We build palletizing cells and sell them through dealers to food, drink and feed packers.
We need a floor-mounted six-axis robot arm with a vacuum gripper, to lift packs off a conveyor and stack them on pallets all round it.

1. Volume: 1,500 a year.
2. Payload: 80 kg at the flange, gripper included, with its centre up to 200 mm beyond the flange face and 150 mm off the flange's axis.
3. Reach: 2,230 mm from the column's axis to the wrist centre.
4. Axis speeds, from the floor up: 170, 140, 160, 230, 230 and 350°/s.
5. The column turns 180° each way, the flange 360° each way.
6. If power drops, the arm holds its load. If control fails at speed, column, shoulder and elbow must not run on into their cables.
7. Packs are closed cartons of up to 20 kg, from 300 x 400 mm. They are held at full speed, also where an outer part of the gripper misses the pack, and the gripper reports whether it holds one.
8. Customers' own tools fit ISO 9409-1-125-6-M10.
9. Mass with gripper: at most 800 kg. The foot, without cable plugs, fits in 800 x 650 mm.
10. The controller stands in its own cabinet (400 V three-phase). Power, signals and 6 bar air all connect at the foot.
11. Dust and washing: body IP54, wrist IP67.
12. A dealer replaces a motor or the cable set with hand tools, with the robot still on its anchors, and sets the axes' zeros without measuring instruments.

We have a general machine shop with sheet metal, welding, gear cutting, rubber pressing, painting and assembly. Our suppliers include foundries, forges, heat treaters, gear grinders, plastics moulders, extruders and the usual drive and pneumatics houses.

## Design

**What the shoulder has to hold**

I start with the reach. I put the shoulder 320 mm in front of the column's axis, the elbow 870 mm further, and the wrist centre 1,015 mm along the forearm and 225 mm above the elbow. Stretched out, that is 320 + 870 + √(1,015² + 225²) = 2,230 mm. The flange lies 175 mm past the wrist centre, so the load's centre is 375 mm past it and 150 mm to the side, or 404 mm away.

The payload weighs 785 N. With the wrist at its worst angle it makes 785 x 2.314 = 1,820 N m at the shoulder, and with the links I estimate 4,500 N m, still to be measured. The common 22 N m motor through a 171:1 reducer at 85 % gives only 3,200 N m continuously, so it would need a balancer. That is one more wearing part for the dealers. I take a longer motor of 30 N m instead: 30 x 171 x 0.85 = 4,360 N m, rated at 4,350, with 8,000 N m at peak.

The lower arm could be a fork or a single beam. The fork's second leg would run where the shoulder motor lies. A single beam on the left leaves that side free, and because the forearm stays in the middle plane, a payload held in that plane tilts the shoulder reducer by only 785 x 0.172 = 135 N m. I choose the beam.

All six joints get bought two-stage cycloidal reducers, since their main bearings carry the next link. An ordinary planetary gearbox would need a separate slewing bearing at each joint. The weakest shoulder joint is the ring of sixteen M12 screws at 152 mm radius: with 60 kN each and a friction of 0.12 it holds 17 kN m, twice the peak. At J5 nine M8 at 45 mm hold about 1,300 N m against 900. The side plate that follows has only five M8 in a row, which would slip alone, so two dowels help them.

**Three drives through one forearm**

The wrist motors weigh 6 kg each. Two of them out at the wrist would load the shoulder with 12 x 9.81 x 1.91 = 225 N m, about twice as much as behind the forearm, and their cables would have to cross J4. I put all three behind the forearm and send their drives through nested shafts: a tube for J4, a tube inside it for J5 and a rod for J6. At the front they end in splined sockets, so the J4 reducer plugs in, and after it the wrist as one unit. The price is coupling. Turning J4 also turns the J5 and J6 drives, turning J5 also turns the J6 drive, and the controller must cancel this.

J5 turns a corner through one mitre pair. J6 needs two pairs, with a cross shaft on the J5 axis between them, then a 22:60 spur pair. The overall ratios are about 91, 92 and 65. J4 and J5 must hold 785 x √(0.375² + 0.15²) = 317 N m, plus the hand's own weight, and are rated at 400. J6 needs 118 and is rated at 260. At the elbow the payload makes 1,130 N m and the forearm roughly 400, against 2,000.

**Half a turn each way, with cables inside**

At the column I set the motor 140 mm beside the axis and drive a hollow reducer through 50:90 gears. That leaves room for a fixed pipe of 72 mm bore, and all cables and both air hoses rise through it. They hang loose for 770 mm between two clamps, so 180° of turn is 234° a metre for cable rated at 360.

A fixed stop can't give ±180°. A dog with a half width of 20 mm against a post of 22 mm takes up 42 mm on a radius of about 250, which ends the travel near 170°. So the dog throws a lever over in a pocket of the base, and the stop comes at about 182° both ways. In a crash the lever bends and is replaced. Shoulder and elbow meet urethane buffers.

**Cast links**

At 1,500 a year patterns make sense, and a casting gives hollow links with bosses and reducer seats in one piece. The base is cast iron. The turret, lower arm, elbow, wrist body, yoke and side plate are ductile iron. All have draft, and a few millimetres of stock on their machined faces. The lower arm's core is held through two holes, later closed by 60 mm plugs. Near its slim top the beam is about 186 x 97 mm with walls of 13 to 17, so even the full 8,000 N m would stress it by only some 26 MPa. Stiffness sets its size.

The forearm is A356-T6, because iron would weigh 2.6 times as much out there. Its wall is 9 mm, and twice the payload's weight makes about 20 MPa.

Spur gears are hobbed from 16MnCr5 and case hardened, and their flanks are ground outside. The mitres are straight, milled and lapped in pairs, with a shim behind each to set the mesh. Cable brackets and covers are laser-cut steel.

**Holding a carton**

Twelve 80 mm cups hold 250 N each, 3,000 N in all. At full reach and 170°/s a carton is thrown outward at 19.6 m/s². With a friction of 0.5, a 20 kg carton needs 20 x (9.81 + 19.6/0.5) = 980 N, so the factor is 3.1. Eleven cups have valves that shut when they are open to air. The twelfth, beside the middle, has none: without a pack it lets the vacuum fall, and the pressure switch reports it. A pack's edge can miss an outer row of up to four cups, and I want 2 x 980 = 1,960 N on the cups left. Six 100 mm cups on a 220 x 320 mm plate would keep a factor of only 1.6 or 1.2 there, and the pack would fall if the open cup were among those missed. So the plate is 300 x 320 mm, with four staggered rows of three, and eight cups still hold 2,000 N. Over a pack's corner six can miss, which leaves 1.5.

**Building and servicing**

I build upward from the base: column reducer, turret, lower arm, elbow, forearm. The wrist is built on a bench and plugged in, and the harness goes in before its straps close. Every motor comes out with its pinion or input gear through its own pilot bore, once the link is propped, because the brake leaves with it. The lower cable clamp comes out through the panel opening at the foot. Each axis has two notches that one 6 mm gauge plate enters at zero.

**Against the brief**

- Volume: the processes suit it; not costed.
- Payload: met in short moves, on peak torque; the average over a working cycle is to be tested. Missed for standing still at full stretch, where 4,500 N m slightly exceeds the shoulder's continuous 4,350. There the brake must take over.
- Reach: met, 2,230 mm.
- Speeds: met at 4,000 rpm. The shoulder has no reserve, at 24,000/171 = 140°/s, so whether it lifts the full load that fast at full stretch is to be tested.
- Travel: column met. The flange's drive turns 360° each way, but whether the vacuum hose follows it that far is to be tested. If not, the gripper needs a rotary air joint.
- Power loss: met for the arm. The shoulder brake holds 60 x 171 = 10,260 N m against 4,500, the elbow's 35 x 141 = 4,940 against 1,530, those of J4 and J5 about 8 x 91 = 730 against 317 plus the hand, and J6's 8 x 65 = 520 against 118. How long the cups keep a pack is to be tested, as there is no vacuum reserve. The ejector's valve therefore stays open without current, and draws as long as air comes. Missed for the pack where the air fails too: that takes an air tank, still to be sized for the time that a pack must hang.
- Overrun: missed at the shoulder and elbow. Stops are fitted; the lever's crash, up to 4.5 kJ by estimate, and the buffers' at full speed are to be tested. At full stretch the payload alone brings 80 x 5.65²/2 = 1,280 J to one 40 x 25 mm buffer, far too much, and the shoulder's 49 mm wide pockets take hardly a thicker one. Shoulder and elbow need longer ones that crush, at the cost of some travel, still to be sized.
- Cartons: met by calculation at steady full speed and -0.6 bar, also with a row of cups off, though with a factor of only 1.5 over a pack's corner; friction, the tilting of tall cartons, and the jerks of starting and stopping, are to be tested. The middle sensing cup must always lie on the pack. The switch already reports a pack at -0.4 bar, where six cups hold only 1,000 N against 980, so it must be set closer to -0.6.
- Tool flange: met, with six M10 on a 125 mm circle, an 80 mm pilot and a 10 mm dowel.
- Mass: met. I specify 697 kg, the tally of the parts, to be weighed.
- Foot: met, 731 x 580 mm from the battery box to the head of the lever's pivot screw.
- Connections at the foot: met, with power, signal and user sockets and two air fittings on one panel.
- IP54 and IP67: seals fitted, to be tested.
- Dealer service: met by layout, to be tried.

Some weak spots stay open. If only the upright stretch of the column cables twists, they see about 400° a metre, above their rated 360, so they need a longer upright stretch or a cable rated for more. The harness is a wear part where the column always uses its whole range. The loops at shoulder and elbow wear in the same way. Near J4's limits the vacuum hose bends to an estimated 33 mm, where 60 is usual. A kink drops the pack, and the flange winds the same hose, so the controller must limit J4 by the flange's turn, to where the hose keeps 60 mm; the model still allows J4 its full 360° each way. Those angles are to be measured on the first robot. The gripper's body holds about 8 litres, so at 150 l/min, or 2.5 a second, the ejector takes at least 8 x 0.6/2.5 = 1.9 s to draw a pack on; the buyer must still be asked whether the cells can wait that long. The turret's thick motor pad may keep a small shrinkage void, so the foundry must work out how to feed it and cut open a first casting. The spur teeth are drawn at finished thickness, so the grinding allowance must still be agreed with the gear shop.

The model that follows doesn't yet have the air tank or the longer buffers. Please hold its release until both are in and the column cables, the hose and the switch's setting are settled.

design.py (build123d, millimetres) builds the pieces and their assembly, and ends with product, the parts list, where each made piece names the folder of its shop programs. Its other words: bodies: what moves as one, the first standing still; joins: how the copies of a body hold; joints: a tree, each at 0 in the pose drawn; stops: copies that meet at the end of a range; loops: pins that close a linkage; couples: gears, screws, belts and cables; followers: pushed along until they touch; order: each copy with the way it comes from, and how far; show: about six seconds of the product at work; stands: false if it is held, hung or bolted down; mounted: what a wall, door or bench holds; pushed: stays until it is moved on; yearly: how many are made in a year; spec: the ratings, loads, sizes and flows of such a product; drives: what moves each axis; tools: tool points with their payload; harnesses: wires and cables with their ends, holds and runs, cut to length; tolerances: datums, sizes and fits that matter, by piece. Part 1 of 4:

FILE: design.py
"""Six-axis palletizing arm: 80 kg payload, 2230 mm reach, with a vacuum gripper.

Each link has its own frame: x forward, y to the robot's left, z up, the origin on its joint.
"""

import math
from bisect import bisect
from functools import cache
from itertools import accumulate
from typing import NamedTuple

from build123d import *


# ---------------------------------------------------------------- kinds of sizes

X, Y, Z = Vector(1, 0, 0), Vector(0, 1, 0), Vector(0, 0, 1)


class Reducer(NamedTuple):
    """Two-stage cycloidal reducer. The output face is z = 0, the body lies below it."""
    flange: float
    pilot: float
    carrier: float
    length: float
    proud: float  # the carrier stands this far out of the case
    flange_front: float
    flange_back: float
    case_screws: tuple  # count, thread, radius
    carrier_thread: int
    carrier_screws: tuple  # radius and angle of each
    pins: int
    module: float
    sun: int
    planet: int
    planet_width: float
    input_d: float
    centre_bore: float
    face_ring: float  # bore of the O-ring between the carrier and its link
    dowel: int
    carrier_dowel: tuple  # radius and angle
    mark: float  # angle of the axis's zero notches; the case's dowel stands a quarter turn on
    input_width: float = 0  # of the two bearings of the input gear

    @property
    def crank_radius(self):
        return self.module * (self.sun + self.planet) / 2

    @property
    def ratio(self):
        return 1 + self.pins * self.planet / self.sun


class Motor(NamedTuple):
    """Servo motor with brake and encoder. The flange face is z = 0, the shaft points up."""
    side: float
    length: float
    frame: float
    flange: float
    pilot: float
    circle: float
    thread: int
    shaft: float
    shaft_length: float
    key: float
    end_thread: int
    socket: float
    socket_offset: float


class Spur(NamedTuple):
    """Keyed spur gear: the hub starts at z = 0, the teeth end at z = length."""
    module: float
    teeth: int
    width: float
    length: float
    hub: float
    bore: float
    key: float
    recess: tuple = ()  # diameter and depth of a seat in the toothed end
    clipped: float = 0  # width of the bearing that a circlip holds in that seat


class Mitre(NamedTuple):
    """Straight mitre gear: the cone's apex is the origin, the back face is z = back."""
    teeth: int
    face: float
    back: float
    hub: float
    bore: float
    key: float
    journal: tuple = ()  # diameter and length of a bearing seat behind the hub
    recess: tuple = ()  # diameter and floor of a bearing seat in the toothed end


class Splines(NamedTuple):
    """Involute splines, 20 degrees, centred on their flanks."""
    module: float
    teeth: int
    socket: float  # length of the teeth in the socket
    plug: float  # and on the plug

    @property
    def tip(self):
        return self.module * (self.teeth + 2)

    @property
    def bore(self):
        return self.module * (self.teeth - 2)


class Shaft(NamedTuple):
    """Stepped shaft or tube from z = 0."""
    outside: tuple  # diameter and end of each step
    inside: tuple = ()
    keyways: tuple = ()  # width, length, middle, radius of the floor
    plug: Splines = None  # at z = 0
    socket: Splines = None  # in the far end
    cone: float = 0  # diameter at the far end of a lead-in for a shaft seal
    tapped: int = 0  # the end that takes a screw: -1 at z = 0, 1 the far one
    grooves: tuple = ()  # in the bore: diameter, from and to


class Circlip(NamedTuple):
    """DIN 472 ring for a bore."""
    thickness: float
    groove: float
    slot: float
    lug: float
    back: float


class Sheet(NamedTuple):
    """Sheet bent square along y. The path is its underside in x and z; the metal lies to the left."""
    thickness: float
    path: tuple
    span: tuple
    holes: tuple = ()  # leg, distance along it, y, diameter
    windows: tuple = ()  # leg, distance along it, y, length, width
    corner: tuple = ()  # a corner cut off the first leg: along it and along y


class Housing(NamedTuple):
    """Bulkhead housing of a heavy-duty connector."""
    holes: tuple
    cutout: tuple


class Seat(NamedTuple):
    """Round milled face or bore, from its floor outward. With a lead-in it is a fit; a spigot is left standing in it."""
    at: Location
    d: float
    depth: float
    lead: float = 0
    spigot: float = 0


class Pad(NamedTuple):
    """Flat milled face."""
    at: Location
    length: float
    width: float
    depth: float = 8


class Groove(NamedTuple):
    """Circlip groove in a bore, from its lower flank."""
    at: Location
    d: float
    width: float


class Notch(NamedTuple):
    """Gauge notch in a rim. Its frame lies on the face, in the middle of the round end, with x outward."""
    at: Location
    width: float = 6
    depth: float = 6
    length: float = 12


class Drilled(NamedTuple):
    """Holes, from their mouths inward: "plain", "flat" (spot face), "tap" or "ream"."""
    places: list
    d: float
    depth: float
    kind: str = "plain"
    pitch: float = 0


def facing(way, x=0, y=0, z=0):
    """A frame at that point whose z looks along way."""
    return Plane((x, y, z), x_dir=Y if abs(way.X) > 0.5 else X, z_dir=way).location


def polar(radius, angle, z=0):
    return Rot(0, 0, angle) * Pos(radius, 0, z)


def circle_of(at, count, radius, z=0):
    return [at * polar(radius, (k + 0.5) * 360 / count, z) for k in range(count)]


def lifted(places, height):
    return [place * Pos(0, 0, height) for place in places]


def flipped(places, height=0):
    return [place * Pos(0, 0, height) * FLIP for place in places]


def case_places(at, r, depth):
    return circle_of(at, r.case_screws[0], r.case_screws[2], -depth)


def carrier_places(at, r, height=0):
    return [at * polar(radius, angle, height) for radius, angle in r.carrier_screws]


def case_dowel(at, r):
    return [at * polar(r.case_screws[2], r.mark + 90, -r.flange_back)]


def carrier_dowel(at, r):
    return [at * polar(*r.carrier_dowel)]


def motor_places(at, m, height=0):
    return circle_of(at * FLIP, 4, m.circle / 2, height)


def meshed(phase, toward, teeth, mate_teeth):
    """The turn of a gear that stands in that direction from a gear with that phase, so that their teeth mesh."""
    return toward + 180 + (180 - (phase - toward) * teeth) / mate_teeth


def three_groups(first, *rows):
    return tuple((radius, first + 120 * k + angle) for k in range(3) for radius, angles in rows for angle in angles)


# ---------------------------------------------------------------- axes and pose

SHOULDER_X, SHOULDER_Z = 320, 450
ARM_LENGTH = 870
FOREARM_Z, FOREARM_LENGTH = 225, 1015
FLANGE_X = 175
POSE = {"J1": 22, "J2": -1, "J3": 61, "J4": 0, "J5": 30, "J6": -180}
RANGE = {"J1": (-180, 180), "J2": (-90, 155), "J3": (-220, 80), "J4": (-360, 360), "J5": (-125, 125), "J6": (-360, 360)}
OVERRUN, SIDES = 1.5, (-1, 1)  # from the controller's limits to the mechanical stops
STOPS = {j: [limit + side * OVERRUN for side, limit in zip(SIDES, RANGE[j])] for j in ("J2", "J3")}

FLIP = Rot(180, 0, 0)
TURRET = Rot(0, 0, 180)
BASE = TURRET * Rot(0, 0, -POSE["J1"])
ARM = TURRET * Pos(SHOULDER_X, 0, SHOULDER_Z) * Rot(0, POSE["J2"], 0)
ELBOW = ARM * Pos(0, 0, ARM_LENGTH) * Rot(0, POSE["J3"], 0)
WRIST = ELBOW * Pos(FOREARM_LENGTH, 0, FOREARM_Z) * Rot(POSE["J4"], 0, 0)
YOKE = WRIST * Rot(0, POSE["J5"], 0)
HAND = YOKE * facing(X, FLANGE_X) * Rot(0, 0, POSE["J6"])

# ---------------------------------------------------------------- shop sizes

DRAFT = 1.5
SLOPE = math.tan(math.radians(DRAFT))
STOCK = 4
LEAD = 0.8
EDGE = 0.5
EDGE_BREAK = 0.35  # of the open edges round milled faces; they are drawn square
PRESS = 0.03
SNUG = 0.01  # of a bearing ring; a gear on the same seat is ground small in the bore
SLIP = 0.05
SPIGOT_PLAY = 0.15  # between two milled diameters
SOFT_PRESS = 0.4  # of rubber seals, caps and bushes, as they are sold
LIP_SQUEEZE = 0.12  # of a shaft seal's section
CORD, CORD_CHAMFER = 2, 2.8  # O-rings lie in the chamfer of a pilot bore
FACE_CORD, GROOVE_WIDTH, GROOVE_DEPTH = 3, 4, 2.3  # and in a groove inside the screws of each carrier
PITCH = {4: 0.7, 6: 1, 8: 1.25, 10: 1.5, 12: 1.75, 16: 2, 20: 2.5}
CLEAR = {4: 4.5, 6: 6.6, 8: 9, 10: 11, 12: 13.5, 16: 17.5, 20: 22}
HEAD = {4: (7, 3), 6: (10, 5), 8: (13, 6), 10: (16, 8), 12: (18, 10), 16: (24, 14), 20: (30, 17)}  # ISO 4762: head and key
PLUG_THREAD, PLUG_PITCH, PLUG_LENGTH, PLUG_COLLAR = 10, 1, 8, 14  # DIN 908 M10x1
DOWELS, DOWEL_PLAY = {6: (16, 10), 10: (24, 14)}, 0.03  # ISO 8734 m6: length, and how much of it is pressed in; both its holes are blind
# A pin beside a pilot only clocks the joint: its head is a diamond, whose two lands stand across the line to the pilot.
# Along that line its hole may lie 0.18 (6 mm) or 0.26 (10 mm) off each way
DIAMONDS = {6: (5.94, 1.5, 4.5), 10: (9.9, 2.5, 7.5)}  # diameter of the head, width of its lands, and across its waist
DOWEL_POSITION = 0.02  # zone of the holes for the side plate's two round dowels, which are reamed in one set-up
CIRCLIPS = {32: Circlip(1.2, 33.7, 1.3, 5.4, 3.2), 35: Circlip(1.5, 37, 1.6, 5.4, 3.4), 55: Circlip(2, 58, 2.15, 6.8, 5)}
SEAL_CONE = 15  # DIN 3760 lead-in
HARD_WASHER = (10.5, 20, 2)  # ISO 7089 M10, 300 HV
PAD_CORNER = 10
SHEET_CORNER = 5

# ---------------------------------------------------------------- reducers and motors

J1_REDUCER = Reducer(flange=420, pilot=370, carrier=318, length=105, proud=6, flange_front=40, flange_back=75,
                     case_screws=(16, 12, 197), carrier_thread=16,
                     carrier_screws=tuple((118, angle) for angle in (-7, 7, 21, *range(63, 218, 14), 235, 305, 323)),
                     pins=60, module=2, sun=54, planet=57, planet_width=12, input_d=100, centre_bore=120, face_ring=200,
                     dowel=10, carrier_dowel=(140, 60), mark=90, input_width=14)
J2_REDUCER = Reducer(flange=325, pilot=284, carrier=245, length=110, proud=6, flange_front=36, flange_back=60,
                     case_screws=(16, 12, 152), carrier_thread=16,
                     carrier_screws=three_groups(25, (105, (-30, -15, 0, 15, 30)), (79, (-10, 10))),
                     pins=40, module=1.5, sun=16, planet=68, planet_width=12, input_d=50, centre_bore=32, face_ring=124,
                     dowel=10, carrier_dowel=(105, 85), mark=0)
J3_REDUCER = Reducer(flange=280, pilot=240, carrier=206, length=95, proud=6, flange_front=34, flange_back=52,
                     case_screws=(16, 10, 130), carrier_thread=12,
                     carrier_screws=three_groups(90, (90, (-28, -14, 0, 14, 28)), (70, (-9, 9))),
                     pins=40, module=1.5, sun=18, planet=63, planet_width=11, input_d=50, centre_bore=32, face_ring=110,
                     dowel=10, carrier_dowel=(90, 30), mark=180)
J4_REDUCER = Reducer(flange=190, pilot=156, carrier=134, length=56, proud=4, flange_front=14, flange_back=40,
                     case_screws=(12, 8, 87.5), carrier_thread=8, carrier_screws=three_groups(60, (59, (-45, -15, 15, 45))),
                     pins=52, module=1, sun=42, planet=48, planet_width=8, input_d=36, centre_bore=48, face_ring=85,
                     dowel=6, carrier_dowel=(57, 60), mark=0, input_width=7)
J5_REDUCER = Reducer(flange=159, pilot=133, carrier=114, length=60, proud=3, flange_front=13, flange_back=28,
                     case_screws=(16, 6, 73), carrier_thread=8, carrier_screws=three_groups(60, (45, (-22, 0, 22))),
                     pins=30, module=1, sun=22, planet=44, planet_width=8, input_d=15, centre_bore=35, face_ring=60,
                     dowel=6, carrier_dowel=(47, 0), mark=-90, input_width=11)
J6_REDUCER = Reducer(flange=152, pilot=126, carrier=108, length=40, proud=3, flange_front=12, flange_back=26,
                     case_screws=(12, 6, 70), carrier_thread=6, carrier_screws=three_groups(60, (48, (-45, -15, 15, 45))),
                     pins=30, module=1, sun=34, planet=26, planet_width=6, input_d=10, centre_bore=22, face_ring=50,
                     dowel=6, carrier_dowel=(47, 180), mark=90, input_width=6)
REDUCERS = {"J1": J1_REDUCER, "J2": J2_REDUCER, "J3": J3_REDUCER, "J4": J4_REDUCER, "J5": J5_REDUCER, "J6": J6_REDUCER}
CASE_TURN = {r: POSE[j] if j == "J3" else -POSE[j] for j, r in REDUCERS.items()}  # of each case against its carrier
# Layers of a reducer as parts of its length, radii as parts of its pilot
BEARING_LAYERS, DISC_LAYERS, CASE_END = ((0.18, 0.35), (0.70, 0.87)), ((0.37, 0.52), (0.53, 0.68)), 0.92
PIN_CIRCLE, RACE_CIRCLE = 0.46, 0.41

MAIN_MOTOR = Motor(side=174, length=245, frame=195, flange=17, pilot=114.3, circle=200, thread=12,
                   shaft=35, shaft_length=55, key=10, end_thread=8, socket=26, socket_offset=0)
SHOULDER_MOTOR = MAIN_MOTOR._replace(length=282, frame=232, socket=40)  # a longer stack: there is no balancer
WRIST_MOTOR = Motor(side=100, length=210, frame=168, flange=8, pilot=80, circle=115, thread=8,
                    shaft=19, shaft_length=35, key=6, end_thread=6, socket=20, socket_offset=18)
MOTOR_SPIGOT, SHAFT_SHOULDER, SOCKET_HEIGHT, LABEL_RECESS = 5, 7, 12, 0.6
MOTOR_SEAL_SECTION, MOTOR_SEAL_WIDTH = 5, 4  # a lip seal in each spigot keeps the gears' grease from the windings and the brake

# Faces of the links
BASE_TOP, BASE_FLOOR, BASE_FOOT, BASE_HALF, PANEL_X = 160, 100, 26, 290, -350
TURRET_UNDER, TURRET_RADIUS, GEAR_ROOF, TURRET_SEAT, J1_MOTOR_Z, J1_MOTOR_Y = 215, 235, 270, 275, 350, -140
TOWER_LEFT, TOWER_RIGHT, TOWER_TOP, PAD_SIDE, DISC_PAD = 88, -48, 505, -232, 258
DRUM_RADIUS, DRUM_FACE, J2_MOTOR_Y = 170, 112, -50
FOOT_RADIUS, HEAD_RADIUS, ARM_INNER, ARM_PARTING, ARM_OUTER, FOOT_OUTER, ARM_WEB = 166, 143, 110, 150, 207, 226, 25
BEAM_FRONT, BEAM_REAR, ARM_WALL, FOOT_RIM = 100, -86, 13, 152
BARREL_RADIUS, BARREL_FACE, J3_MOTOR_Y, J3_SCREW_Y = 144, 88, -40, 24
CASE_REAR, CASE_FRONT, CASE_ROOM = 150, 272, (176, 246)
FOREARM_FLANGE, FOREARM_SPIGOT, FOREARM_HUB_X, FOREARM_END = 20, 140, 251, 765
WRIST_SEAT, WRIST_LEFT, WRIST_RIGHT, WRIST_RADIUS = -174, 82, -41, 80
CHEEK_INNER, CHEEK_OUTER, CHEEK_RADIUS, SIDE_SHAFT_Y, YOKE_FRONT, YOKE_FLOOR = -43, -118, 62, -82, 134, 103
YOKE_BACK, TRUNNION_STEP, TRUNNION_END = WRIST_RADIUS + 4, -51, -58.5  # the J5 support bearing floats 0.5 off the step
PLATE_OUTER, PLATE_WEB = 129, 12

# Output faces of the reducers and flanges of the motors, each in the frame of the link that holds it
J1_AT = facing(Z, z=BASE_TOP + J1_REDUCER.flange_back)
J2_AT = facing(Y, SHOULDER_X, DRUM_FACE + J2_REDUCER.flange_back, SHOULDER_Z)
J3_AT = facing(Y, y=BARREL_FACE + J3_REDUCER.flange_back)
J4_AT = facing(X, FOREARM_END + J4_REDUCER.flange_back, 0, FOREARM_Z)
J5_AT = facing(Y, y=WRIST_LEFT + J5_REDUCER.flange_back)
J6_AT = facing(X, YOKE_FRONT + J6_REDUCER.flange_back)
FOOT_AT = facing(Y, y=J2_AT.position.Y)
HEAD_AT = Pos(0, 0, ARM_LENGTH) * J3_AT
NECK_AT = facing(X, J4_AT.position.X - FOREARM_LENGTH)
J1_MOTOR_AT = facing(-Z, 0, J1_MOTOR_Y, J1_MOTOR_Z)
J2_MOTOR_AT = facing(Y, SHOULDER_X, J2_MOTOR_Y, SHOULDER_Z)
J3_MOTOR_AT = facing(Y, y=J3_MOTOR_Y)
WRIST_MOTOR_SPOTS = {"J4": (75, 90), "J5": (60, 206), "J6": (60, 334)}  # about the forearm's axis
WRIST_MOTOR_AT = {j: facing(X, CASE_REAR, 0, FOREARM_Z) * Pos(polar(*spot).position) for j, spot in WRIST_MOTOR_SPOTS.items()}
SOCKET_TURN = {"J1": 180, "J2": 180, "J3": -90, "J4": 180, "J5": 180, "J6": 90}

# ---------------------------------------------------------------- gears, shafts and bearings

J1_PINION = Spur(module=2, teeth=50, width=20, length=95, hub=55, bore=35, key=10, recess=(46, 12))
CENTRE_GEAR = Spur(module=2, teeth=90, width=20, length=22, hub=120, bore=100 - PRESS, key=10)
J4_PINION = Spur(module=1.5, teeth=40, width=16, length=78, hub=32, bore=19, key=6)
J5_PINION = Spur(module=1.5, teeth=32, width=14, length=49, hub=32, bore=19, key=6)
J6_PINION = Spur(module=1.5, teeth=40, width=12, length=33, hub=32, bore=19, key=6)
J4_WHEEL = Spur(module=1.5, teeth=60, width=27, length=35, hub=56, bore=45 - PRESS, key=5, recess=(55 - SNUG, 18), clipped=13)
J5_WHEEL = Spur(module=1.5, teeth=48, width=19, length=29, hub=41, bore=30 + SNUG - PRESS, key=5, recess=(35 - SNUG, 15.5), clipped=11)
J6_WHEEL = Spur(module=1.5, teeth=40, width=12, length=18.5, hub=24, bore=15 + SNUG - PRESS, key=5)
FLANGE_WHEEL = Spur(module=2, teeth=60, width=8, length=8, hub=0, bore=25 - PRESS, key=5)
SIDE_TEETH = 22
FLANGE_WHEEL_TURN = meshed(POSE["J5"], 0, SIDE_TEETH, FLANGE_WHEEL.teeth)
# Each end washer spans its gear's bore, and is hardened to bear its screw's preload
END_WASHERS = {MAIN_MOTOR: 5, WRIST_MOTOR: 3}  # thickness
INPUT_NECK, INPUT_FILLET = 4.5, 3  # between the hub and the teeth of the J2 and J3 input gears
CENTRE_GEAR_Z = 11  # above the J1 output face
MITRE_MODULE, MITRE_ADDENDUM, MITRE_DEDENDUM = 2.5, 2.1, 2.5
# After hardening, a gear shop grinds the spur gears' flanks to grade 6 and laps the mitres in pairs; the teeth are cut as finished
BACKLASH, SPLINE_PLAY = 0.08, 0.05  # off each gear's teeth, and off those of a splined plug
J5_MITRE = Mitre(teeth=24, face=8, back=39, hub=44, bore=30 - PRESS, key=5)
J5_MITRE_PINION = Mitre(teeth=24, face=8, back=47, hub=46, bore=25, key=5, journal=(40 + SNUG, 22), recess=(28 - SNUG, 41))
J6_MITRE = Mitre(teeth=16, face=7, back=32, hub=22, bore=12 - SNUG, key=4)
SHIM, SHIMS = 1, {12: 18, 20: 28, 30: 42, 40: 50}  # DIN 988 packs, picked at assembly, set each mitre's mesh and the stop lever's play
J5_MITRE_SEAT, J6_MITRE_SEAT = J5_MITRE_PINION.back + SHIM, J6_MITRE.back + SHIM
MITRE_NOSE, MITRE_WASHER = 17, (CLEAR[4], 16, 2)  # from the apex to the end of a J6 mitre's shaft, and the washer screwed to it

BEARINGS = {"6001": (12, 28, 8), "6006": (30, 55, 13), "6201": (12, 32, 10), "6202": (15, 35, 11), "6703": (17, 23, 4),
            "6706": (30, 37, 4), "6810": (50, 65, 7), "6900": (10, 22, 6), "6909": (45, 68, 12), "3008": (40, 68, 21)}
# These have both rings pressed, or a seat that a pressed hub closes, and are bought with the radial clearance of ISO 5753 group C4
TIGHT_BEARINGS = ("6001", "6006", "6201", "6202", "6900", "6909", "3008")
KEYS = {"4x10": (4, 10), "5x10": (5, 10)}  # DIN 6885 form A, all under pressed hubs

# The forearm's three shafts run in each other: at the rear in a bearing that is held both ways, at the front in a thin one that floats.
# The wrist plugs into their splined sockets, J5 first.
J4_SPLINES, J5_SPLINES, J6_SPLINES = Splines(1, 40, 16, 22), Splines(0.8, 31, 20, 25), Splines(0.6, 20, 15, 18)
SPLINE_LEAD, HOB_ROOM, CHIP_ROOM = 1.2, 10, 5
J4_TUBE_X, J5_TUBE_X, J6_ROD_X, J4_STUB_X, J5_STUB_X, J6_STUB_X = 235, 208, 178, 716, 690, 671  # rear ends, from the elbow
TUBE_SEAL, TUBE_SEAL_X = (48, 72, 8), 702  # keeps the J4 reducer's grease out of the forearm; its track is hardened and plunge ground
J4_TUBE = Shaft(((45 + SNUG, 28), (50, 460), (TUBE_SEAL[0], 501)), ((35, 474), (37 + SNUG, 480), (J4_SPLINES.bore, 501)), ((5, 10, 8, 20),),
                socket=J4_SPLINES, cone=45)
J5_TUBE = Shaft(((30 + SNUG, 26), (32, 502), (30 + SNUG, 506)), ((22, 475), (23 + SNUG, 481), (J5_SPLINES.bore, 506)),
                ((5, 10, 7, 12.5),), socket=J5_SPLINES)
J6_ROD = Shaft(((15 + SNUG, 29.5), (20, 506), (17 + SNUG, 510)), ((0, 490), (J6_SPLINES.bore, 510)), ((5, 10, 7, 5),), socket=J6_SPLINES)
J5_STUB = Shaft(((J5_SPLINES.tip, J5_SPLINES.plug + HOB_ROOM), (28, 256), (25 + PRESS, 282)), ((16, 282),), ((5, 10, 269, 10),),
                plug=J5_SPLINES)
J6_STUB = Shaft(((J6_SPLINES.tip, J6_SPLINES.plug + HOB_ROOM), (14, 303), (12 + SNUG, 327)), (), ((4, 10, 320, 4),),
                plug=J6_SPLINES, tapped=1)
# The cross shaft spans the wrist body, from a pilot bearing in the J5 input gear to a bearing in the trunnion
CROSS_START, CROSS_END = 32, SIDE_SHAFT_Y + J6_MITRE_SEAT
CROSS_SHAFT = Shaft(((10 - SNUG, 8), (11.2, 49), (12 + SNUG, 65), (17, 71), (12 + SNUG, 97)), (), ((4, 10, 56, 4), (4, 10, 90, 4)),
                    tapped=1)
CARTRIDGE_BORE, CARTRIDGE_LENGTH = 52, 69
CARTRIDGE = Shaft(((CARTRIDGE_BORE - SLIP, CARTRIDGE_LENGTH),), ((28 - SNUG, 8), (24, CARTRIDGE_LENGTH - 8), (28 - SNUG, CARTRIDGE_LENGTH)))
# The mitre's screw clamps the side shaft's inner rings through a spacer, which leaves the outer rings end float on the cartridge's shoulders
END_FLOAT = 0.1
SPACER_LENGTH = CARTRIDGE_LENGTH - 2 * BEARINGS["6001"][2] + END_FLOAT
BEARING_SPACER = Shaft(((16, SPACER_LENGTH),), ((12.25, SPACER_LENGTH),))
SIDE_SHAFT = Shaft(((12 + SNUG, 85 + END_FLOAT), (16, 87), (FLANGE_WHEEL.module * (SIDE_TEETH + 2), 95)), (), ((4, 10, 7, 4),), tapped=-1)
THROAT, THROAT_END = 63.4, -23  # bored: the J5 pinion passes it, and its bearing stops on it
NECK_BORE, NECK_DEPTH = 68.6, 141  # the relieved way to the seat of the J5 pinion's bearing
NECK_SLEEVE = Shaft(((NECK_BORE - 0.2, NECK_DEPTH + PRESS),), ((62, NECK_DEPTH + PRESS),))  # the J4 carrier clamps the bearing through it
RETAINER = (62, 92, 3)  # clamps the J4 tube's bearing in the forearm
PIPE_D, PIPE_FLANGE, PIPE_BUSH = 80, 8, 68
CABLE_PIPE = Shaft(((84 - SLIP, 6), (124, 6 + PIPE_FLANGE), (PIPE_D, 196)), ((72, 196),), cone=75.5)
PIPE_SEAL = (PIPE_D, 100, 10)
CHEEK_SEAL = (55, 72, 7)

# ---------------------------------------------------------------- outlines of the castings: corners, with their radius

BASE_QUARTER = ((245, -95, 60), (245, 95, 60), (BASE_HALF, 150, 30), (BASE_HALF, 255, 30), (255, BASE_HALF, 30), (150, BASE_HALF, 30))
BASE_BOX = ((PANEL_X - 6, -152, 10), (-120, -152), (-120, 152), (PANEL_X - 6, 152, 10))
BASE_RIB = ((200, -11), (345, -9, 7), (345, 9, 7), (200, 11))
TURRET_DISC = ((0, 205), (TURRET_RADIUS, 205), (TURRET_RADIUS, 243, 12), (150, 258, 12), (140, 279, 5), (0, 286))
TOWER = ((-84, 244), (352, 208, 40), (400, 450), (270, 590, 45), (120, TOWER_TOP + 5, 90), (-81, TOWER_TOP, 45))
TOWER_ROOM = ((-72, 288, 22), (235, 288, 22), (235, 545, 22), (120, TOWER_TOP - 8, 90), (-70, TOWER_TOP - 12, 34))
CHIN_POCKET = ((246, 233, 12), (336, 226, 12), (344, 276, 12), (292, 278, 60), (246, 292, 12))
MOTOR_PAD = ((-94, 232), (94, 232), (92, J1_MOTOR_Z + 9, 12), (-92, J1_MOTOR_Z + 9, 12))
ELBOW_NECK = ((0, 0), (72, -122, 22), (262, 52, 70), (262, 175, 22), (152, 175, 20), (152, 132, 14), (40, 132, 22))
NECK_POCKET = ((156, -22, 5), (244, 60, 50), (244, 124, 14), (100, 114, 5), (152, 48, 80))
GEAR_CASE_REAR = ((0, -88), (104, -85, 12), (105, 28, 40), (54, 129, 16), (0, 131))
GEAR_CASE_FRONT = ((0, -108), (104, -105, 88), (105, 32, 80), (56, 122, 50), (0, 124))
FOREARM_PROFILE = ((0, CASE_FRONT), (105, CASE_FRONT), (105, CASE_FRONT + FOREARM_FLANGE), (81.5, CASE_FRONT + FOREARM_FLANGE),
                   (61, 352, 120),
                   (53, 672, 90), (80, 722, 20), (96, 732, 8), (96, FOREARM_END), (0, FOREARM_END))
FOREARM_ROOM = ((0, 190), (29, 190), (29, 272), (62, 280, 8), (66, 300, 20), (52, 352, 110), (44, 668, 60), (50, 694, 5), (31, 696, 3),
                (31, 714, 3), (59, 715, 6), (70, 727, 10), (75, 740), (75, 830), (0, 830))
# Rows of lofted bodies: x, y from and to, half height, fullness
WRIST_NECK = ((-180, -50, 50, 50, 2), (-168, -48, 49, 49, 2.1), (-152, -41, 46, 46, 2.7), (-110, -41, 46, 41, 3.4),
              (-75, -41, 54, 41, 3.6), (-30, -39, 58, 41, 3.6))
YOKE_BLOCK = ((YOKE_BACK, -98, 81, 42, 3.1), (94, -104, 84, 57, 2.8), (108, -110, 86, 76, 2.5), (120, -112, 86, 79, 2.4),
              (142, -112, 86, 79, 2.4))

# ---------------------------------------------------------------- tool flange (ISO 9409-1-125-6-M10) and gripper

TOOL_D, TOOL_CIRCLE, TOOL_PILOT, TOOL_PILOT_DEPTH, TOOL_DOWEL, TOOL_WEB = 160, 125, 80, 8, 10, 8
GRIPPER_NECK, GRIPPER_DEPTH, GRIPPER_SIZE, GRIPPER_WALL, GRIPPER_WEB = 60, 150, (300, 320), 7, 12
# The 80 kg are the flange's rating. This gripper holds packs of up to 30 kg at full speed with a factor of 2, or 20 kg with a row of cups off
CUP_PLATE, GASKET, CUP_D, CUP_HEIGHT, CUP_THREAD = 12, 1.5, 80, 45, 12
# The screws that pass through the vacuum chamber take 40 N m. Each has a bonded washer on a hard one that is bedded in flange sealant
SEALING_WASHER = (10, 16, 1.5)
GRIPPER_CORNER, GASKET_WINDOW = 26, (*(size - 36 for size in GRIPPER_SIZE), 8)
# The rows are staggered. The first cup, beside the middle, lies on every pack and has no flow valve: without a pack it lets the vacuum down, and the switch drops HELD
CUP_SPOTS = [(side * x, y) for side, y in ((1, 37), (-1, -37), (-1, 111), (1, -111)) for x in (-21, -106, 64)]
HOSE_THREAD, HOSE_PITCH, HOSE_D = 20, 1.5, 20

# ---------------------------------------------------------------- sheet pieces

# Each strap closes a rubber liner that squeezes the bundle by a millimetre; its mouths flare on the cables' least radius
SLEEVE, LINER, LINER_LENGTH, LINER_GRIP, LINER_FLARE, LINER_PIP = 34, 46, 46, 14, 60, 12
STRAP_PITCH = 80
STRAP = Sheet(2, ((-50, 0), (-LINER / 2, 0), (-LINER / 2, LINER), (LINER / 2, LINER), (LINER / 2, 0), (50, 0)), (-15, 15),
              holes=((0, 10, 0, CLEAR[6]), (2, LINER / 2, 0, LINER_PIP), (4, (STRAP_PITCH - LINER) / 2, 0, CLEAR[6])))
CLAMP_SIZE, CLAMP_BORE, CLAMP_PITCH, CLAMP_HOLE, CLAMP_GRIP = (71, 30, 58), 40, 52, 7, 39  # DIN 3015-1, group 5
TOP_CLAMP_SPOT, BASE_CLAMP_SPOT = (78, -40), 88
# The base's clamp is closed on the bench. Its bracket goes in and out through the panel's opening, and its screws face that way
CLAMP_BRACKET = Sheet(5, ((-16, 0), (29, 0), (29, -106)), (-38, 38),
                      holes=(*((0, 16, 24 * side, CLEAR[6]) for side in SIDES),
                             *((1, BASE_CLAMP_SPOT, side * CLAMP_PITCH / 2, CLAMP_HOLE) for side in SIDES)))
TOP_BRACKET = Sheet(5, ((-20, 0), (168, 0), (168, -122)), (-55, 78),
                    holes=(*((0, 20, y, CLEAR[6]) for y in (-20, 20, 60)), *((0, 88, y, CLEAR[8]) for y in (-40, 62)),
                           *((1, TOP_CLAMP_SPOT[0] + side * CLAMP_PITCH / 2, TOP_CLAMP_SPOT[1], CLAMP_HOLE) for side in SIDES)),
                    windows=((0, 145, 11, 44, 90),))
# The straps at which the J2 and J3 loops end are turned to point along their loops
TRAY_TURN, ELBOW_TURN = 20, 30
TRAY_FEET, ELBOW_FEET = ([polar(side * STRAP_PITCH / 2, turn).position for side in SIDES] for turn in (TRAY_TURN, ELBOW_TURN))
TRAY_START, SPARE_HOLE = -47, 7
CABLE_TRAY = Sheet(4, ((TRAY_START, 0), (62, 0), (62, -46), (126, -46), (126, 52), (146, 52)), (-90, 35),
                   holes=(*((0, foot.X - TRAY_START, foot.Y, CLEAR[6]) for foot in TRAY_FEET), *((3, 60, y, SPARE_HOLE) for y in (-65, 10))))
ARM_COVER = Sheet(2, ((-36, 0), (-4, 0), (-4, 58), (96, 58), (96, 4)), (-655, -215),
                  holes=(*((0, 14, y, CLEAR[6]) for y in (-630, -600, -570, -480, -345)),
                         *((2, 82, y, 5) for y in (-620, -570, -520, -310, -255))),
                  windows=((2, 42, -570, 54, 140), (2, 42, -282, 54, 96)))
TIE_X = 100
TIE_BRACKET = Sheet(5, ((-12, 0), (TIE_X + 22, 0)), (-24, 24), holes=((0, 12, 0, CLEAR[6]), (0, 52, 0, CLEAR[6])),
                    windows=tuple((0, 12 + TIE_X, y, 10, 5) for y in (-13, 13)))
ELBOW_STRAP_Y, BRACKET_END, BRACKET_ROW = -110, -164, 20
ELBOW_BRACKET = Sheet(3, ((BRACKET_END, 0), (104, 0), (104, 56)), (-22, 70),
                      holes=(*((0, 20 * side - BRACKET_END, 0, CLEAR[6]) for side in SIDES),
                             *((0, ELBOW_STRAP_Y + foot.X - BRACKET_END, BRACKET_ROW + foot.Y, CLAMP_HOLE) for foot in ELBOW_FEET)),
                      windows=tuple((0, y - BRACKET_END, BRACKET_ROW, 4, 10) for y in (68, 88)))
PANEL_Z = 76
HEAVY_SPOTS, USER_SPOT, AIR_SPOTS, BATTERY_SPOT = ((-15, 0), (40, 0)), (91, -24), ((77, 22), (104, 22)), (-84, 0)
POWER_HOUSING, SIGNAL_HOUSING = Housing((32, 130), (35, 108)), Housing((32, 103), (35, 82))  # sizes 24 B and 16 B
HOUSINGS = tuple(zip(HEAVY_SPOTS, (POWER_HOUSING, SIGNAL_HOUSING)))
BATTERY_HOLES = (60, 86)
USER_THREAD, AIR_THREAD, BATTERY_HOLE = 20, 16, 13
PANEL = Sheet(4, ((-144, 0), (144, 0)), (-72, 72),
              holes=(*((0, s, y, CLEAR[6]) for s in (12, 276) for y in (-59, 59)), (0, 144 + BATTERY_SPOT[0], 0, BATTERY_HOLE),
                     (0, 144 + USER_SPOT[0], USER_SPOT[1], USER_THREAD + 0.4), *((0, 144 + x, y, AIR_THREAD + 0.4) for x, y in AIR_SPOTS)),
              windows=tuple((0, 144 + x, y, *housing.cutout) for (x, y), housing in HOUSINGS))
# An earth bar lies on a bare patch of the panel's back, with a way for each protective wire.
# Its screws end in the open, between the battery box and the power socket
EARTH_BAR_AT, EARTH_BAR_SIZE, EARTH_BAR_FOOT, EARTH_WAYS, EARTH_PITCH = facing(-Z, -43) * Rot(0, 0, 90), (106, 10, 14), 8, 9, 9
ELBOW_PLATE = Sheet(3, ((-50, 0), (112, 0)), (-260, -128),
                    holes=((0, 28, -147, CLEAR[6]), (0, 150, -251, CLEAR[6]), (0, 120, -251, CLEAR[6]),
                           *((0, 130, y, SPARE_HOLE) for y in (-160, -195))),
                    corner=(100, 112))

# Where they sit, each in the frame of its link
PANEL_AT = facing(-X, PANEL_X, 0, PANEL_Z)
TOP_BRACKET_AT = facing(Y, 0, TOWER_LEFT + 2, 440) * Rot(0, 0, -90)
CLAMP_BRACKET_AT = facing(-X, -228, 0, 100) * Rot(0, 0, 90)
BASE_CLAMP_AT = CLAMP_BRACKET_AT * facing(X, CLAMP_BRACKET.path[1][0] + CLAMP_BRACKET.thickness, 0, -BASE_CLAMP_SPOT)
TOP_CLAMP_AT = facing(-Z, *(TOP_BRACKET_AT * Pos(TOP_BRACKET.path[1][0], TOP_CLAMP_SPOT[1], -TOP_CLAMP_SPOT[0])).position) * Rot(0, 0, 90)
TOWER_PAD_AT, TOWER_PAD = facing(Y, 32, TOWER_LEFT + 1, 362), (150, 96, 12)
EARTH_AT, LOCK_WASHER, EARTH_LUG = facing(-Z, -205, 100, 59), 0.7, 1
TRAY_AT = facing(Z, 110, 170, DISC_PAD) * Rot(0, 0, 90)
TURRET_STRAPS = [polar(186, 168, DISC_PAD), TRAY_AT * polar(0, TRAY_TURN, CABLE_TRAY.thickness)]
TURRET_TIE_AT = facing(-Y, 16, PAD_SIDE, 285)
COVER_AT = facing(Y, y=216)
ARM_STRAPS = [facing(Y, 36, 224, 185), facing(Y, 36, 216, 690)]
ELBOW_BRACKET_AT = facing(Z, 235, 0, FOREARM_Z + 133) * Rot(0, 0, 90)
ELBOW_STRAP = ELBOW_BRACKET_AT * Pos(ELBOW_STRAP_Y, BRACKET_ROW) * Rot(0, 0, ELBOW_TURN) * FLIP
ELBOW_PLATE_AT = facing(-Y, y=-20) * Rot(0, 0, 90)
VALVE_AT = facing(Z, 490, 0, FOREARM_Z + 72)
VALVE_SIZE, VALVE_FEET, VALVE_WEB = (230, 96, 92), (-98, 98), 10
VALVE_OUTLET, VALVE_INLETS = facing(X, 120, 26, 32), [facing(-X, -87, y, 34) for y in (-30, 0, 30)]
CORE_PLUG_D, CORE_PLUG_DEPTH = 60, 7  # sold some tenths over size and set with retaining compound; drawn as seated
CORE_PLUGS = [facing(-Y, 7, ARM_INNER + 9, z) for z in (285, 600)]

# ---------------------------------------------------------------- mechanical stops

# J1: a dog hangs from the turret's rear and throws a lever over in a pocket of the base, so that the stop lies past 180 degrees both ways
# The pocket backs the lever up to its knee only. In a crash the dog bends the free length over that knee, by up to 39 degrees and with some
# 100 kN, which takes up 4.5 kJ in 13 degrees of overrun; the lever is then replaced
DOG_UNDER, DOG_HALF, DOG_TAPER = 165, 20, 18
DOG = ((-170, 218), (-170, 255), (-280, 255, 14), (-280, DOG_UNDER - 3, 6), (-241, DOG_UNDER - 3, 6), (-241, 218, 3))
LEVER_LENGTH, LEVER_WIDTH, LEVER_THICKNESS, LEVER_SWING = 163, 44, 25, 23
LEVER_KNEE, KNEE_RADIUS, KNEE_RELIEF, LEVER_PLAY = 72, 16, 68, 1.5  # past the knee the pocket falls away to that angle from upright
LEVER_AT, LEVER_BLOCK, LEVER_BLOCK_TOP = facing(X, 238, 0, 40), ((180, -92), (284, -92, 12), (284, 92, 12), (180, 92)), 108
PIVOT_D, PIVOT_LENGTH, PIVOT_THREAD, PIVOT_TIP, PIVOT_HEAD = 20, 60, 16, 22, (30, 14, 10)  # ISO 7379, through both walls of the pocket
PIVOT_AT = LEVER_AT * Pos(0, 0, -13)
# J2: a lug inside the lower arm has a buffer on each side, and they run into pockets of the tower and the chin
BUFFER_D, BUFFER_HEIGHT, BUFFER_THREAD, BUFFER_STUD = 40, 25, 10, 14
LUG_RADIUS, LUG_ANGLE, LUG_SIDE, LUG_Y, LUG_END, LUG_FLOOR, ABUTMENT_Y = 210, 22, 44, 87, 67, 63, 104
LUG_AT = Rot(0, LUG_ANGLE, 0) * Pos(0, LUG_Y, LUG_RADIUS)
LUG_BUFFERS = [LUG_AT * Pos(side * LUG_SIDE / 2, 0) * Rot(0, 0, -side * DRAFT) * facing(X * side) for side in SIDES]
LUG_POCKETS = [Pos(SHOULDER_X, 0, SHOULDER_Z) * Rot(0, stop + LUG_ANGLE, 0) * facing(-Y) for stop in STOPS["J2"]]
# J3: a horn on the elbow housing has a buffer for each edge of the lower arm
HORN_RADIUS, HORN_Y, HORN_END = 261, 132, 157
HORN_FACES = [Rot(0, -stop, 0) * Pos(edge + side * BUFFER_HEIGHT, HORN_Y, -HORN_RADIUS)
              for side, stop, edge in zip(SIDES, STOPS["J3"], (BEAM_REAR - 1.5, BEAM_FRONT + 0.7))]
HORN_BUFFERS = [at * Rot(0, 0, -side * DRAFT) * facing(X * -side) for side, at in zip(SIDES, HORN_FACES)]
# J5: the yoke meets a pad on each side of the wrist's neck
NECK_PAD, NECK_PAD_THICKNESS = (40, 30, 4), 3
NECK_PADS = [facing(Z * side, -126, 0, 40 * side) for side in SIDES]

# ---------------------------------------------------------------- screws, dowels and plugs


def sheet_holes(at, sheet, height=0):
    """Frames of a sheet's screw holes, on the face that it lies on."""
    return [at * Pos(sheet.path[leg][0] + s, y, height) for leg, s, y, d in sheet.holes if d == CLEAR[6]]


def clamp_holes(at, height=0):
    return [at * Pos(side * CLAMP_PITCH / 2, 0, height) for side in SIDES]


def corners_of(at, length, width):
    return [at * Pos(x * length / 2, y * width / 2) for x in (-1, 1) for y in (-1, 1)]


ANCHORS = [Rot(0, 0, 90 * k) * Pos(x, y, BASE_FOOT) for k in range(4) for x, y in ((255, 185), (185, 255))]  # M20
PIPE_SCREWS = circle_of(Pos(0, 0, BASE_FLOOR), 4, 53)
FOREARM_AT, FOREARM_CIRCLE = facing(X, CASE_FRONT, 0, FOREARM_Z), 93
FOREARM_SCREWS, FOREARM_DOWEL = circle_of(FOREARM_AT, 12, FOREARM_CIRCLE), [FOREARM_AT * polar(FOREARM_CIRCLE, 270)]
RETAINER_AT, RETAINER_SCREWS = facing(-X, FOREARM_HUB_X, 0, FOREARM_Z), circle_of(Location(), 4, 40)
PLATE_INNER = J5_AT.position.Y - J5_REDUCER.proud + 1
PLATE_SCREWS = [facing(Y, 120, PLATE_INNER, 17 * k) for k in range(-2, 3)]
PLATE_DOWELS = [facing(Y, 104, PLATE_INNER, 34 * side) for side in SIDES]
CARTRIDGE_SCREW = facing(-Y, 67, CHEEK_OUTER)
TOOL_SCREWS = circle_of(Location(), 6, TOOL_CIRCLE / 2)
TOOL_DOWEL_AT = Pos(TOOL_CIRCLE / 2, 0)
CUP_PLATE_SCREWS = [Pos(x, y, GRIPPER_DEPTH) for x, y in (*((x, y) for x in (-141, 141) for y in (-125, -42, 42, 125)), (-50, -151), (50, -151),
                                                          (-50, 151), (50, 151))]
HOSE_PORT = facing(-Z, -72, 118, GRIPPER_NECK - 8) * Rot(0, 0, -100)
HOSE_SPOUT = facing(X, 18, 0, 20)
PANEL_SCREWS = [place for spot, holes in (*((s, housing.holes) for s, housing in HOUSINGS), (BATTERY_SPOT, BATTERY_HOLES))
                for place in corners_of(Pos(*spot, PANEL.thickness), *holes)]
EARTH_BAR_FEET = [Pos(side * (EARTH_BAR_SIZE[0] / 2 - 5), 0) for side in SIDES]
EARTH_BAR_SCREWS = [EARTH_BAR_AT * at for at in EARTH_BAR_FEET]
PANEL_THREADS = PANEL_SCREWS + flipped(EARTH_BAR_SCREWS, -PANEL.thickness)
# Seats of DIN 580 eye bolts: four M20 lift the whole robot, one M10 each heavy link
BASE_EYES = circle_of(Location(), 4, 285, 96)
TURRET_EYE = facing(Z, SHOULDER_X, 50, SHOULDER_Z + DRUM_RADIUS - 3)
ARM_EYE, ELBOW_EYE = facing(Z, 0, 170, ARM_LENGTH + HEAD_RADIUS), facing(Z, 90, 40, 129)
# Grease plugs, with the depth of the way behind each
TURRET_PLUGS = [(facing(Z, SHOULDER_X, 25, SHOULDER_Z + DRUM_RADIUS - 3), 42), (facing(-Y, -42, PAD_SIDE + 1, 280), 54)]
ARM_PLUGS = [(facing(Y, 0, ARM_OUTER - 2, ARM_LENGTH + 40), 34), (facing(Y, 0, FOOT_OUTER - 2, -40), 30)]
ELBOW_PLUGS = [(facing(-Y, 205, -108, FOREARM_Z), 22), (facing(-X, 3 - BARREL_RADIUS, 38), 28)]
YOKE_PLUGS = [(facing(-Y, 0, CHEEK_OUTER + 1), 14)]
PLATE_PLUGS = [(facing(Y, 0, PLATE_OUTER - 2), 21)]
# Flush plugs, so that each reducer and each gear room has a way in and a way out; their taper threads are drawn parallel
BASE_DRAINS = [(facing(-Y, 0, -218, BASE_FLOOR + 9), 36)]
ELBOW_DRAINS = [(facing(Y, 205, 103, FOREARM_Z - 10), 16)]
FOREARM_DRAINS = [(facing(-Y, 744, -95, FOREARM_Z), 20), (facing(-Z, 744, 0, FOREARM_Z - 95), 20)]
WRIST_DRAINS = [(facing(Z, 0, -15, 57), 16)]
YOKE_DRAINS = [*((facing(Z * side, 117, 0, 76 * side), 16) for side in SIDES), (facing(-Z, 0, SIDE_SHAFT_Y, 1 - CHEEK_RADIUS), 38)]

# ---------------------------------------------------------------- machining of the castings


def tapped(places, thread, depth):
    return Drilled(places, thread, depth, "tap")


def spot_faces(places, thread, depth):
    return Drilled(lifted(places, depth), HEAD[thread][0] + 1.5, depth, "flat")


def plug_holes(plugs):
    return [cut for at, way in plugs for cut in (Drilled(lifted([at], 5), PLUG_COLLAR + 2, 5, "flat"),
                                                 Drilled([at], PLUG_THREAD - PLUG_PITCH, way),
                                                 Drilled([at], PLUG_THREAD, min(way, 2 * PLUG_LENGTH), "tap", PLUG_PITCH))]


def drain_holes(drains):
    return [cut for at, way in drains for cut in (Drilled(lifted([at], 3), PLUG_THREAD - PLUG_PITCH, way + 3),
                                                  Drilled(lifted([at], 3), PLUG_THREAD, PLUG_LENGTH + 5, "tap", PLUG_PITCH))]


def eye_holes(places, thread):
    return [Drilled(lifted(places, 5), 2 * thread + 5.5, 5, "flat"), tapped(places, thread, 1.5 * thread + 3)]


def dowel_seats(places, d):
    """Holes that dowels are pressed into."""
    return Drilled(places, d - SNUG, DOWELS[d][1], "ream")


def dowel_holes(places, d):
    """Holes that slip over dowels."""
    return Drilled(flipped(places), d + DOWEL_PLAY, DOWELS[d][0] - DOWELS[d][1] + 1, "ream")


def zero_notch(at, r, radius, z=None):
    """At an axis's zero, one 6 mm gauge plate enters a notch in the housing and one in the link, whose face lies at z.
    That finds the motor's turn; its encoder gives the angle within the turn."""
    return Notch(at * polar(radius, r.mark, -r.flange_back) if z is None else at * polar(radius, r.mark, z) * FLIP)


def case_seat(at, r, face, depth):
    """The face, pilot bore and dowel hole that take a reducer's case."""
    seat = at * Pos(0, 0, -r.flange_back)
    return [Seat(seat, face, 2.5 * STOCK), Seat(seat * Pos(0, 0, -depth), r.pilot, depth, CORD_CHAMFER),
            dowel_seats(case_dowel(at, r), r.dowel)]

def carrier_seat(at, r, face, depth):
    """The face, pilot recess, O-ring groove and dowel hole that take a reducer's carrier."""
    return [Seat(at * FLIP * Pos(0, 0, r.proud - 1), face, depth), Seat(at * FLIP, r.carrier, r.proud - 1, EDGE), face_groove(at, r),
            dowel_holes(carrier_dowel(at, r), r.dowel)]


def face_groove(at, r):
    return Seat(at * FLIP * Pos(0, 0, -GROOVE_DEPTH), r.face_ring + 2 * GROOVE_WIDTH, GROOVE_DEPTH, 0, r.face_ring)


def motor_seat(at, m, depth):
    return [Seat(at * FLIP * Pos(0, 0, -depth), m.pilot, depth, CORD_CHAMFER), tapped(motor_places(at, m), m.thread, 1.5 * m.thread + 2.5)]


def bracket_seat(places):
    return [*(Seat(place, 28, 8) for place in places), tapped(places, 6, 12)]


def on_forearm(x, way=X):
    return facing(way, x, 0, FOREARM_Z)


# The power socket's screws lie over the rim of the base's opening, which is relieved for their tips
SOCKET_RELIEFS = Drilled(corners_of(PANEL_AT * Pos(*HEAVY_SPOTS[0]), *POWER_HOUSING.holes), 6, 3)
BASE_HOLES = [Drilled(ANCHORS, CLEAR[20], BASE_FOOT + 1), tapped(sheet_holes(PANEL_AT, PANEL), 6, 12), *drain_holes(BASE_DRAINS),
              Drilled(lifted([PIVOT_AT], PIVOT_LENGTH), PIVOT_D, PIVOT_LENGTH), tapped([PIVOT_AT], PIVOT_THREAD, 36),
              tapped(sheet_holes(CLAMP_BRACKET_AT, CLAMP_BRACKET), 6, 13), SOCKET_RELIEFS]
BASE_SOLES = [Pad(facing(-Z, 185), 230, 620, STOCK + 1), Pad(facing(-Z, -220), 300, 620, STOCK + 1)]
PANEL_FACE = Pad(PANEL_AT, 330, 176)
BASE_CUTS = [
    *bracket_seat([EARTH_AT]), Pad(facing(-Z, CLAMP_BRACKET_AT.position.X - 15, 0, 122), 30, 104, 44), zero_notch(J1_AT, J1_REDUCER, 214),
    *case_seat(J1_AT, J1_REDUCER, 460, BASE_TOP - BASE_FLOOR), Seat(Pos(0, 0, BASE_FLOOR - 18), 84, 18, CORD_CHAMFER),
    tapped(case_places(J1_AT, J1_REDUCER, J1_REDUCER.flange_back), 12, 24), tapped(PIPE_SCREWS, 6, 10), *eye_holes(BASE_EYES, 20),
]
J1_SCREW_SEATS = carrier_places(Pos(0, 0, TURRET_SEAT), J1_REDUCER)  # the last four lie in wells under the motor
TURRET_CUTS = [
    Seat(facing(-Z, -260, 0, DOG_UNDER), 58, 10), zero_notch(J1_AT, J1_REDUCER, TURRET_RADIUS - 2, TURRET_UNDER - J1_AT.position.Z),
    Seat(facing(-Z, z=TURRET_UNDER), 2 * TURRET_RADIUS + 6, 12), *carrier_seat(J1_AT, J1_REDUCER, 378, 16),
    Seat(facing(-Z, z=GEAR_ROOF), 192, GEAR_ROOF - J1_AT.position.Z),
    Seat(facing(-Z, z=GEAR_ROOF + PIPE_SEAL[2] + 0.5), PIPE_SEAL[1], PIPE_SEAL[2] + 0.5, LEAD),
    Seat(facing(-Z, z=294), PIPE_D + 4, 15), Drilled(flipped(carrier_places(J1_AT, J1_REDUCER)), CLEAR[16], 42),
    Pad(facing(Z, 0, J1_MOTOR_Y - 12, J1_MOTOR_Z), 216, 202, 12), *motor_seat(J1_MOTOR_AT, MAIN_MOTOR, 30),
    spot_faces(J1_SCREW_SEATS[:-4], 16, 22), spot_faces(J1_SCREW_SEATS[-4:], 16, J1_MOTOR_Z - TURRET_SEAT),
    Pad(TURRET_STRAPS[0], 108, LINER_LENGTH + 10, 24), Pad(TRAY_AT * Pos(3, 0), 106, 76, 24),
    Drilled([TRAY_AT * Pos(-45, TRAY_FEET[0].Y, 24)], 40, 24, "flat"),
    tapped(sheet_holes(TURRET_STRAPS[0], STRAP) + sheet_holes(TRAY_AT, CABLE_TRAY), 6, 12),
    *case_seat(J2_AT, J2_REDUCER, 2 * DRUM_RADIUS + 6, 46), tapped(case_places(J2_AT, J2_REDUCER, J2_REDUCER.flange_back), 12, 24),
    *bracket_seat(sheet_holes(TOP_BRACKET_AT, TOP_BRACKET)), tapped([TOWER_PAD_AT], 10, 18),
    zero_notch(J2_AT, J2_REDUCER, DRUM_RADIUS - 4), *eye_holes([TURRET_EYE], 10),
    Seat(J2_MOTOR_AT * FLIP, 256, 8), *motor_seat(J2_MOTOR_AT, MAIN_MOTOR, 24),
    Pad(facing(-Y, 0, PAD_SIDE, 288), 210, 84), tapped(sheet_holes(TURRET_TIE_AT, TIE_BRACKET), 6, 12), *plug_holes(TURRET_PLUGS),
]
FOOT_CUTS = [
    Seat(facing(-Y, y=FOOT_RIM), 2 * FOOT_RADIUS + 8, 5), *carrier_seat(FOOT_AT, J2_REDUCER, J2_REDUCER.pilot + 4, 6),
    Drilled(flipped(carrier_places(FOOT_AT, J2_REDUCER)), CLEAR[16], ARM_WEB + 3),
    Seat(CORE_PLUGS[0], CORE_PLUG_D, 9, LEAD),
    zero_notch(FOOT_AT, J2_REDUCER, FOOT_RADIUS - 2, FOOT_RIM - FOOT_AT.position.Y),
    spot_faces(carrier_places(FOOT_AT, J2_REDUCER, ARM_WEB), 16, 6), *bracket_seat(sheet_holes(ARM_STRAPS[0], STRAP)),
    Seat(ARM_STRAPS[0], LINER, 8), *plug_holes(ARM_PLUGS[1:]),
]
HEAD_CUTS = [
    *carrier_seat(HEAD_AT, J3_REDUCER, J3_REDUCER.pilot + 4, 6), Drilled(flipped(carrier_places(HEAD_AT, J3_REDUCER)), CLEAR[12], ARM_WEB + 3),
    Seat(CORE_PLUGS[1], CORE_PLUG_D, 9, LEAD), zero_notch(HEAD_AT, J3_REDUCER, HEAD_RADIUS - 4, ARM_INNER - HEAD_AT.position.Y),
    spot_faces(carrier_places(HEAD_AT, J3_REDUCER, ARM_WEB), 12, 6),
    *bracket_seat(sheet_holes(COVER_AT, ARM_COVER) + sheet_holes(ARM_STRAPS[1], STRAP)), Seat(ARM_STRAPS[1], LINER, 8),
    *plug_holes(ARM_PLUGS[:1]),
]
ARM_HOLES = [tapped(LUG_BUFFERS, BUFFER_THREAD, BUFFER_STUD + 1), tapped([ARM_EYE], 10, 18)]
J3_CASE_SCREWS = flipped(case_places(J3_AT, J3_REDUCER, J3_AT.position.Y - J3_SCREW_Y))
ELBOW_CUTS = [
    *case_seat(J3_AT, J3_REDUCER, 2 * BARREL_RADIUS + 6, 40),
    Drilled(case_places(J3_AT, J3_REDUCER, J3_REDUCER.flange_back), CLEAR[10], 66),
    Seat(J3_MOTOR_AT * FLIP, 244, 8), *motor_seat(J3_MOTOR_AT, MAIN_MOTOR, 24), spot_faces(J3_CASE_SCREWS, 10, 52),
    Pad(ELBOW_PLATE_AT * Pos(22, -198), 186, 146, 6), tapped(sheet_holes(ELBOW_PLATE_AT, ELBOW_PLATE), 6, 12),
    Seat(on_forearm(CASE_FRONT), 262, 44), Seat(on_forearm(CASE_ROOM[1] - 3), FOREARM_SPIGOT, CASE_FRONT - CASE_ROOM[1] + 3, CORD_CHAMFER),
    tapped(FOREARM_SCREWS, 10, 17.5), dowel_seats(FOREARM_DOWEL, 10), zero_notch(J3_AT, J3_REDUCER, BARREL_RADIUS - 3),
    Pad(facing(-X, CASE_REAR, 0, FOREARM_Z + 32), 232, 220),
    *(cut for at in WRIST_MOTOR_AT.values() for cut in motor_seat(at, WRIST_MOTOR, 30)),
    Pad(ELBOW_BRACKET_AT, 84, 36), tapped(sheet_holes(ELBOW_BRACKET_AT, ELBOW_BRACKET), 6, 12), *plug_holes(ELBOW_PLUGS),
    *eye_holes([ELBOW_EYE], 10),
]
ELBOW_HOLES = [*drain_holes(ELBOW_DRAINS), tapped(HORN_BUFFERS, BUFFER_THREAD, BUFFER_STUD + 1)]
VALVE_SCREWS = [VALVE_AT * Pos(x, 0) for x in VALVE_FEET]
FOREARM_CUTS = [
    *case_seat(J4_AT, J4_REDUCER, 200, 28), tapped(case_places(J4_AT, J4_REDUCER, J4_REDUCER.flange_back), 8, 21),
    zero_notch(J4_AT, J4_REDUCER, 95), dowel_holes(FOREARM_DOWEL, 10),
    Seat(RETAINER_AT * Pos(0, 0, -SLIP), 100, 8), Seat(RETAINER_AT * Pos(0, 0, -12), BEARINGS["6909"][1] - PRESS, 12 - SLIP, LEAD),
    tapped([RETAINER_AT * at for at in lifted(RETAINER_SCREWS, -SLIP)], 4, 10),
    Seat(on_forearm(CASE_FRONT, -X), 216, 18, LEAD, FOREARM_SPIGOT - SPIGOT_PLAY),
    Drilled(flipped(FOREARM_SCREWS), CLEAR[10], FOREARM_FLANGE + 4),
    Seat(on_forearm(TUBE_SEAL_X + 9), 96, 7), Seat(on_forearm(TUBE_SEAL_X), TUBE_SEAL[1], 9, LEAD),
    *(Seat(at, 52, 8) for at in VALVE_SCREWS), tapped(VALVE_SCREWS, 8, 13),
]
FOREARM_BACK_FACE = Seat(on_forearm(CASE_FRONT + FOREARM_FLANGE), 216, 6, 0, 165)
WRIST_CUTS = [
    *carrier_seat(NECK_AT, J4_REDUCER, 184, 10), Drilled(flipped(carrier_places(NECK_AT, J4_REDUCER)), CLEAR[8], 38),
    Seat(facing(-X, THROAT_END), THROAT, THROAT_END - NECK_AT.position.X),
    Seat(facing(-X, -J5_MITRE_SEAT), BEARINGS["3008"][1] - SNUG, -J5_MITRE_SEAT - NECK_AT.position.X, EDGE),
    Seat(facing(-X, NECK_AT.position.X + NECK_DEPTH), NECK_BORE, NECK_DEPTH, LEAD),
    zero_notch(NECK_AT, J4_REDUCER, 87, 1 - J4_REDUCER.proud), zero_notch(J5_AT, J5_REDUCER, WRIST_RADIUS - 1),
    *case_seat(J5_AT, J5_REDUCER, 166, 29), Seat(facing(Y, y=J5_MITRE.back), 118, 14),
    tapped(case_places(J5_AT, J5_REDUCER, J5_REDUCER.flange_back), 6, 13), Seat(facing(Y, y=-J6_MITRE.back), 56, 6),
    Seat(facing(Y, y=CROSS_END), BEARINGS["6201"][1] - SNUG, -CROSS_END - J6_MITRE.back, EDGE),
    Groove(facing(Y, y=CROSS_END + BEARINGS["6201"][2]), CIRCLIPS[32].groove, CIRCLIPS[32].slot),
    Drilled([facing(Y, y=CROSS_END)], 27, 11, "flat"), Seat(facing(-Y, y=TRUNNION_END), 72, 8),
    Seat(facing(-Y, y=TRUNNION_STEP), 72, TRUNNION_STEP - TRUNNION_END, EDGE, BEARINGS["6810"][0] - SNUG),
    Seat(facing(-Y, y=WRIST_RIGHT), 130, WRIST_RIGHT - TRUNNION_STEP, 1.5, CHEEK_SEAL[0]),
    *(Pad(at, NECK_PAD[0] + 14, NECK_PAD[1] + 14) for at in NECK_PADS),
]
WRIST_BACK_FACE = Seat(facing(X, WRIST_SEAT), 184, 6, 0, 103)
CAP_X, CAP_WIDTH = -45, 7
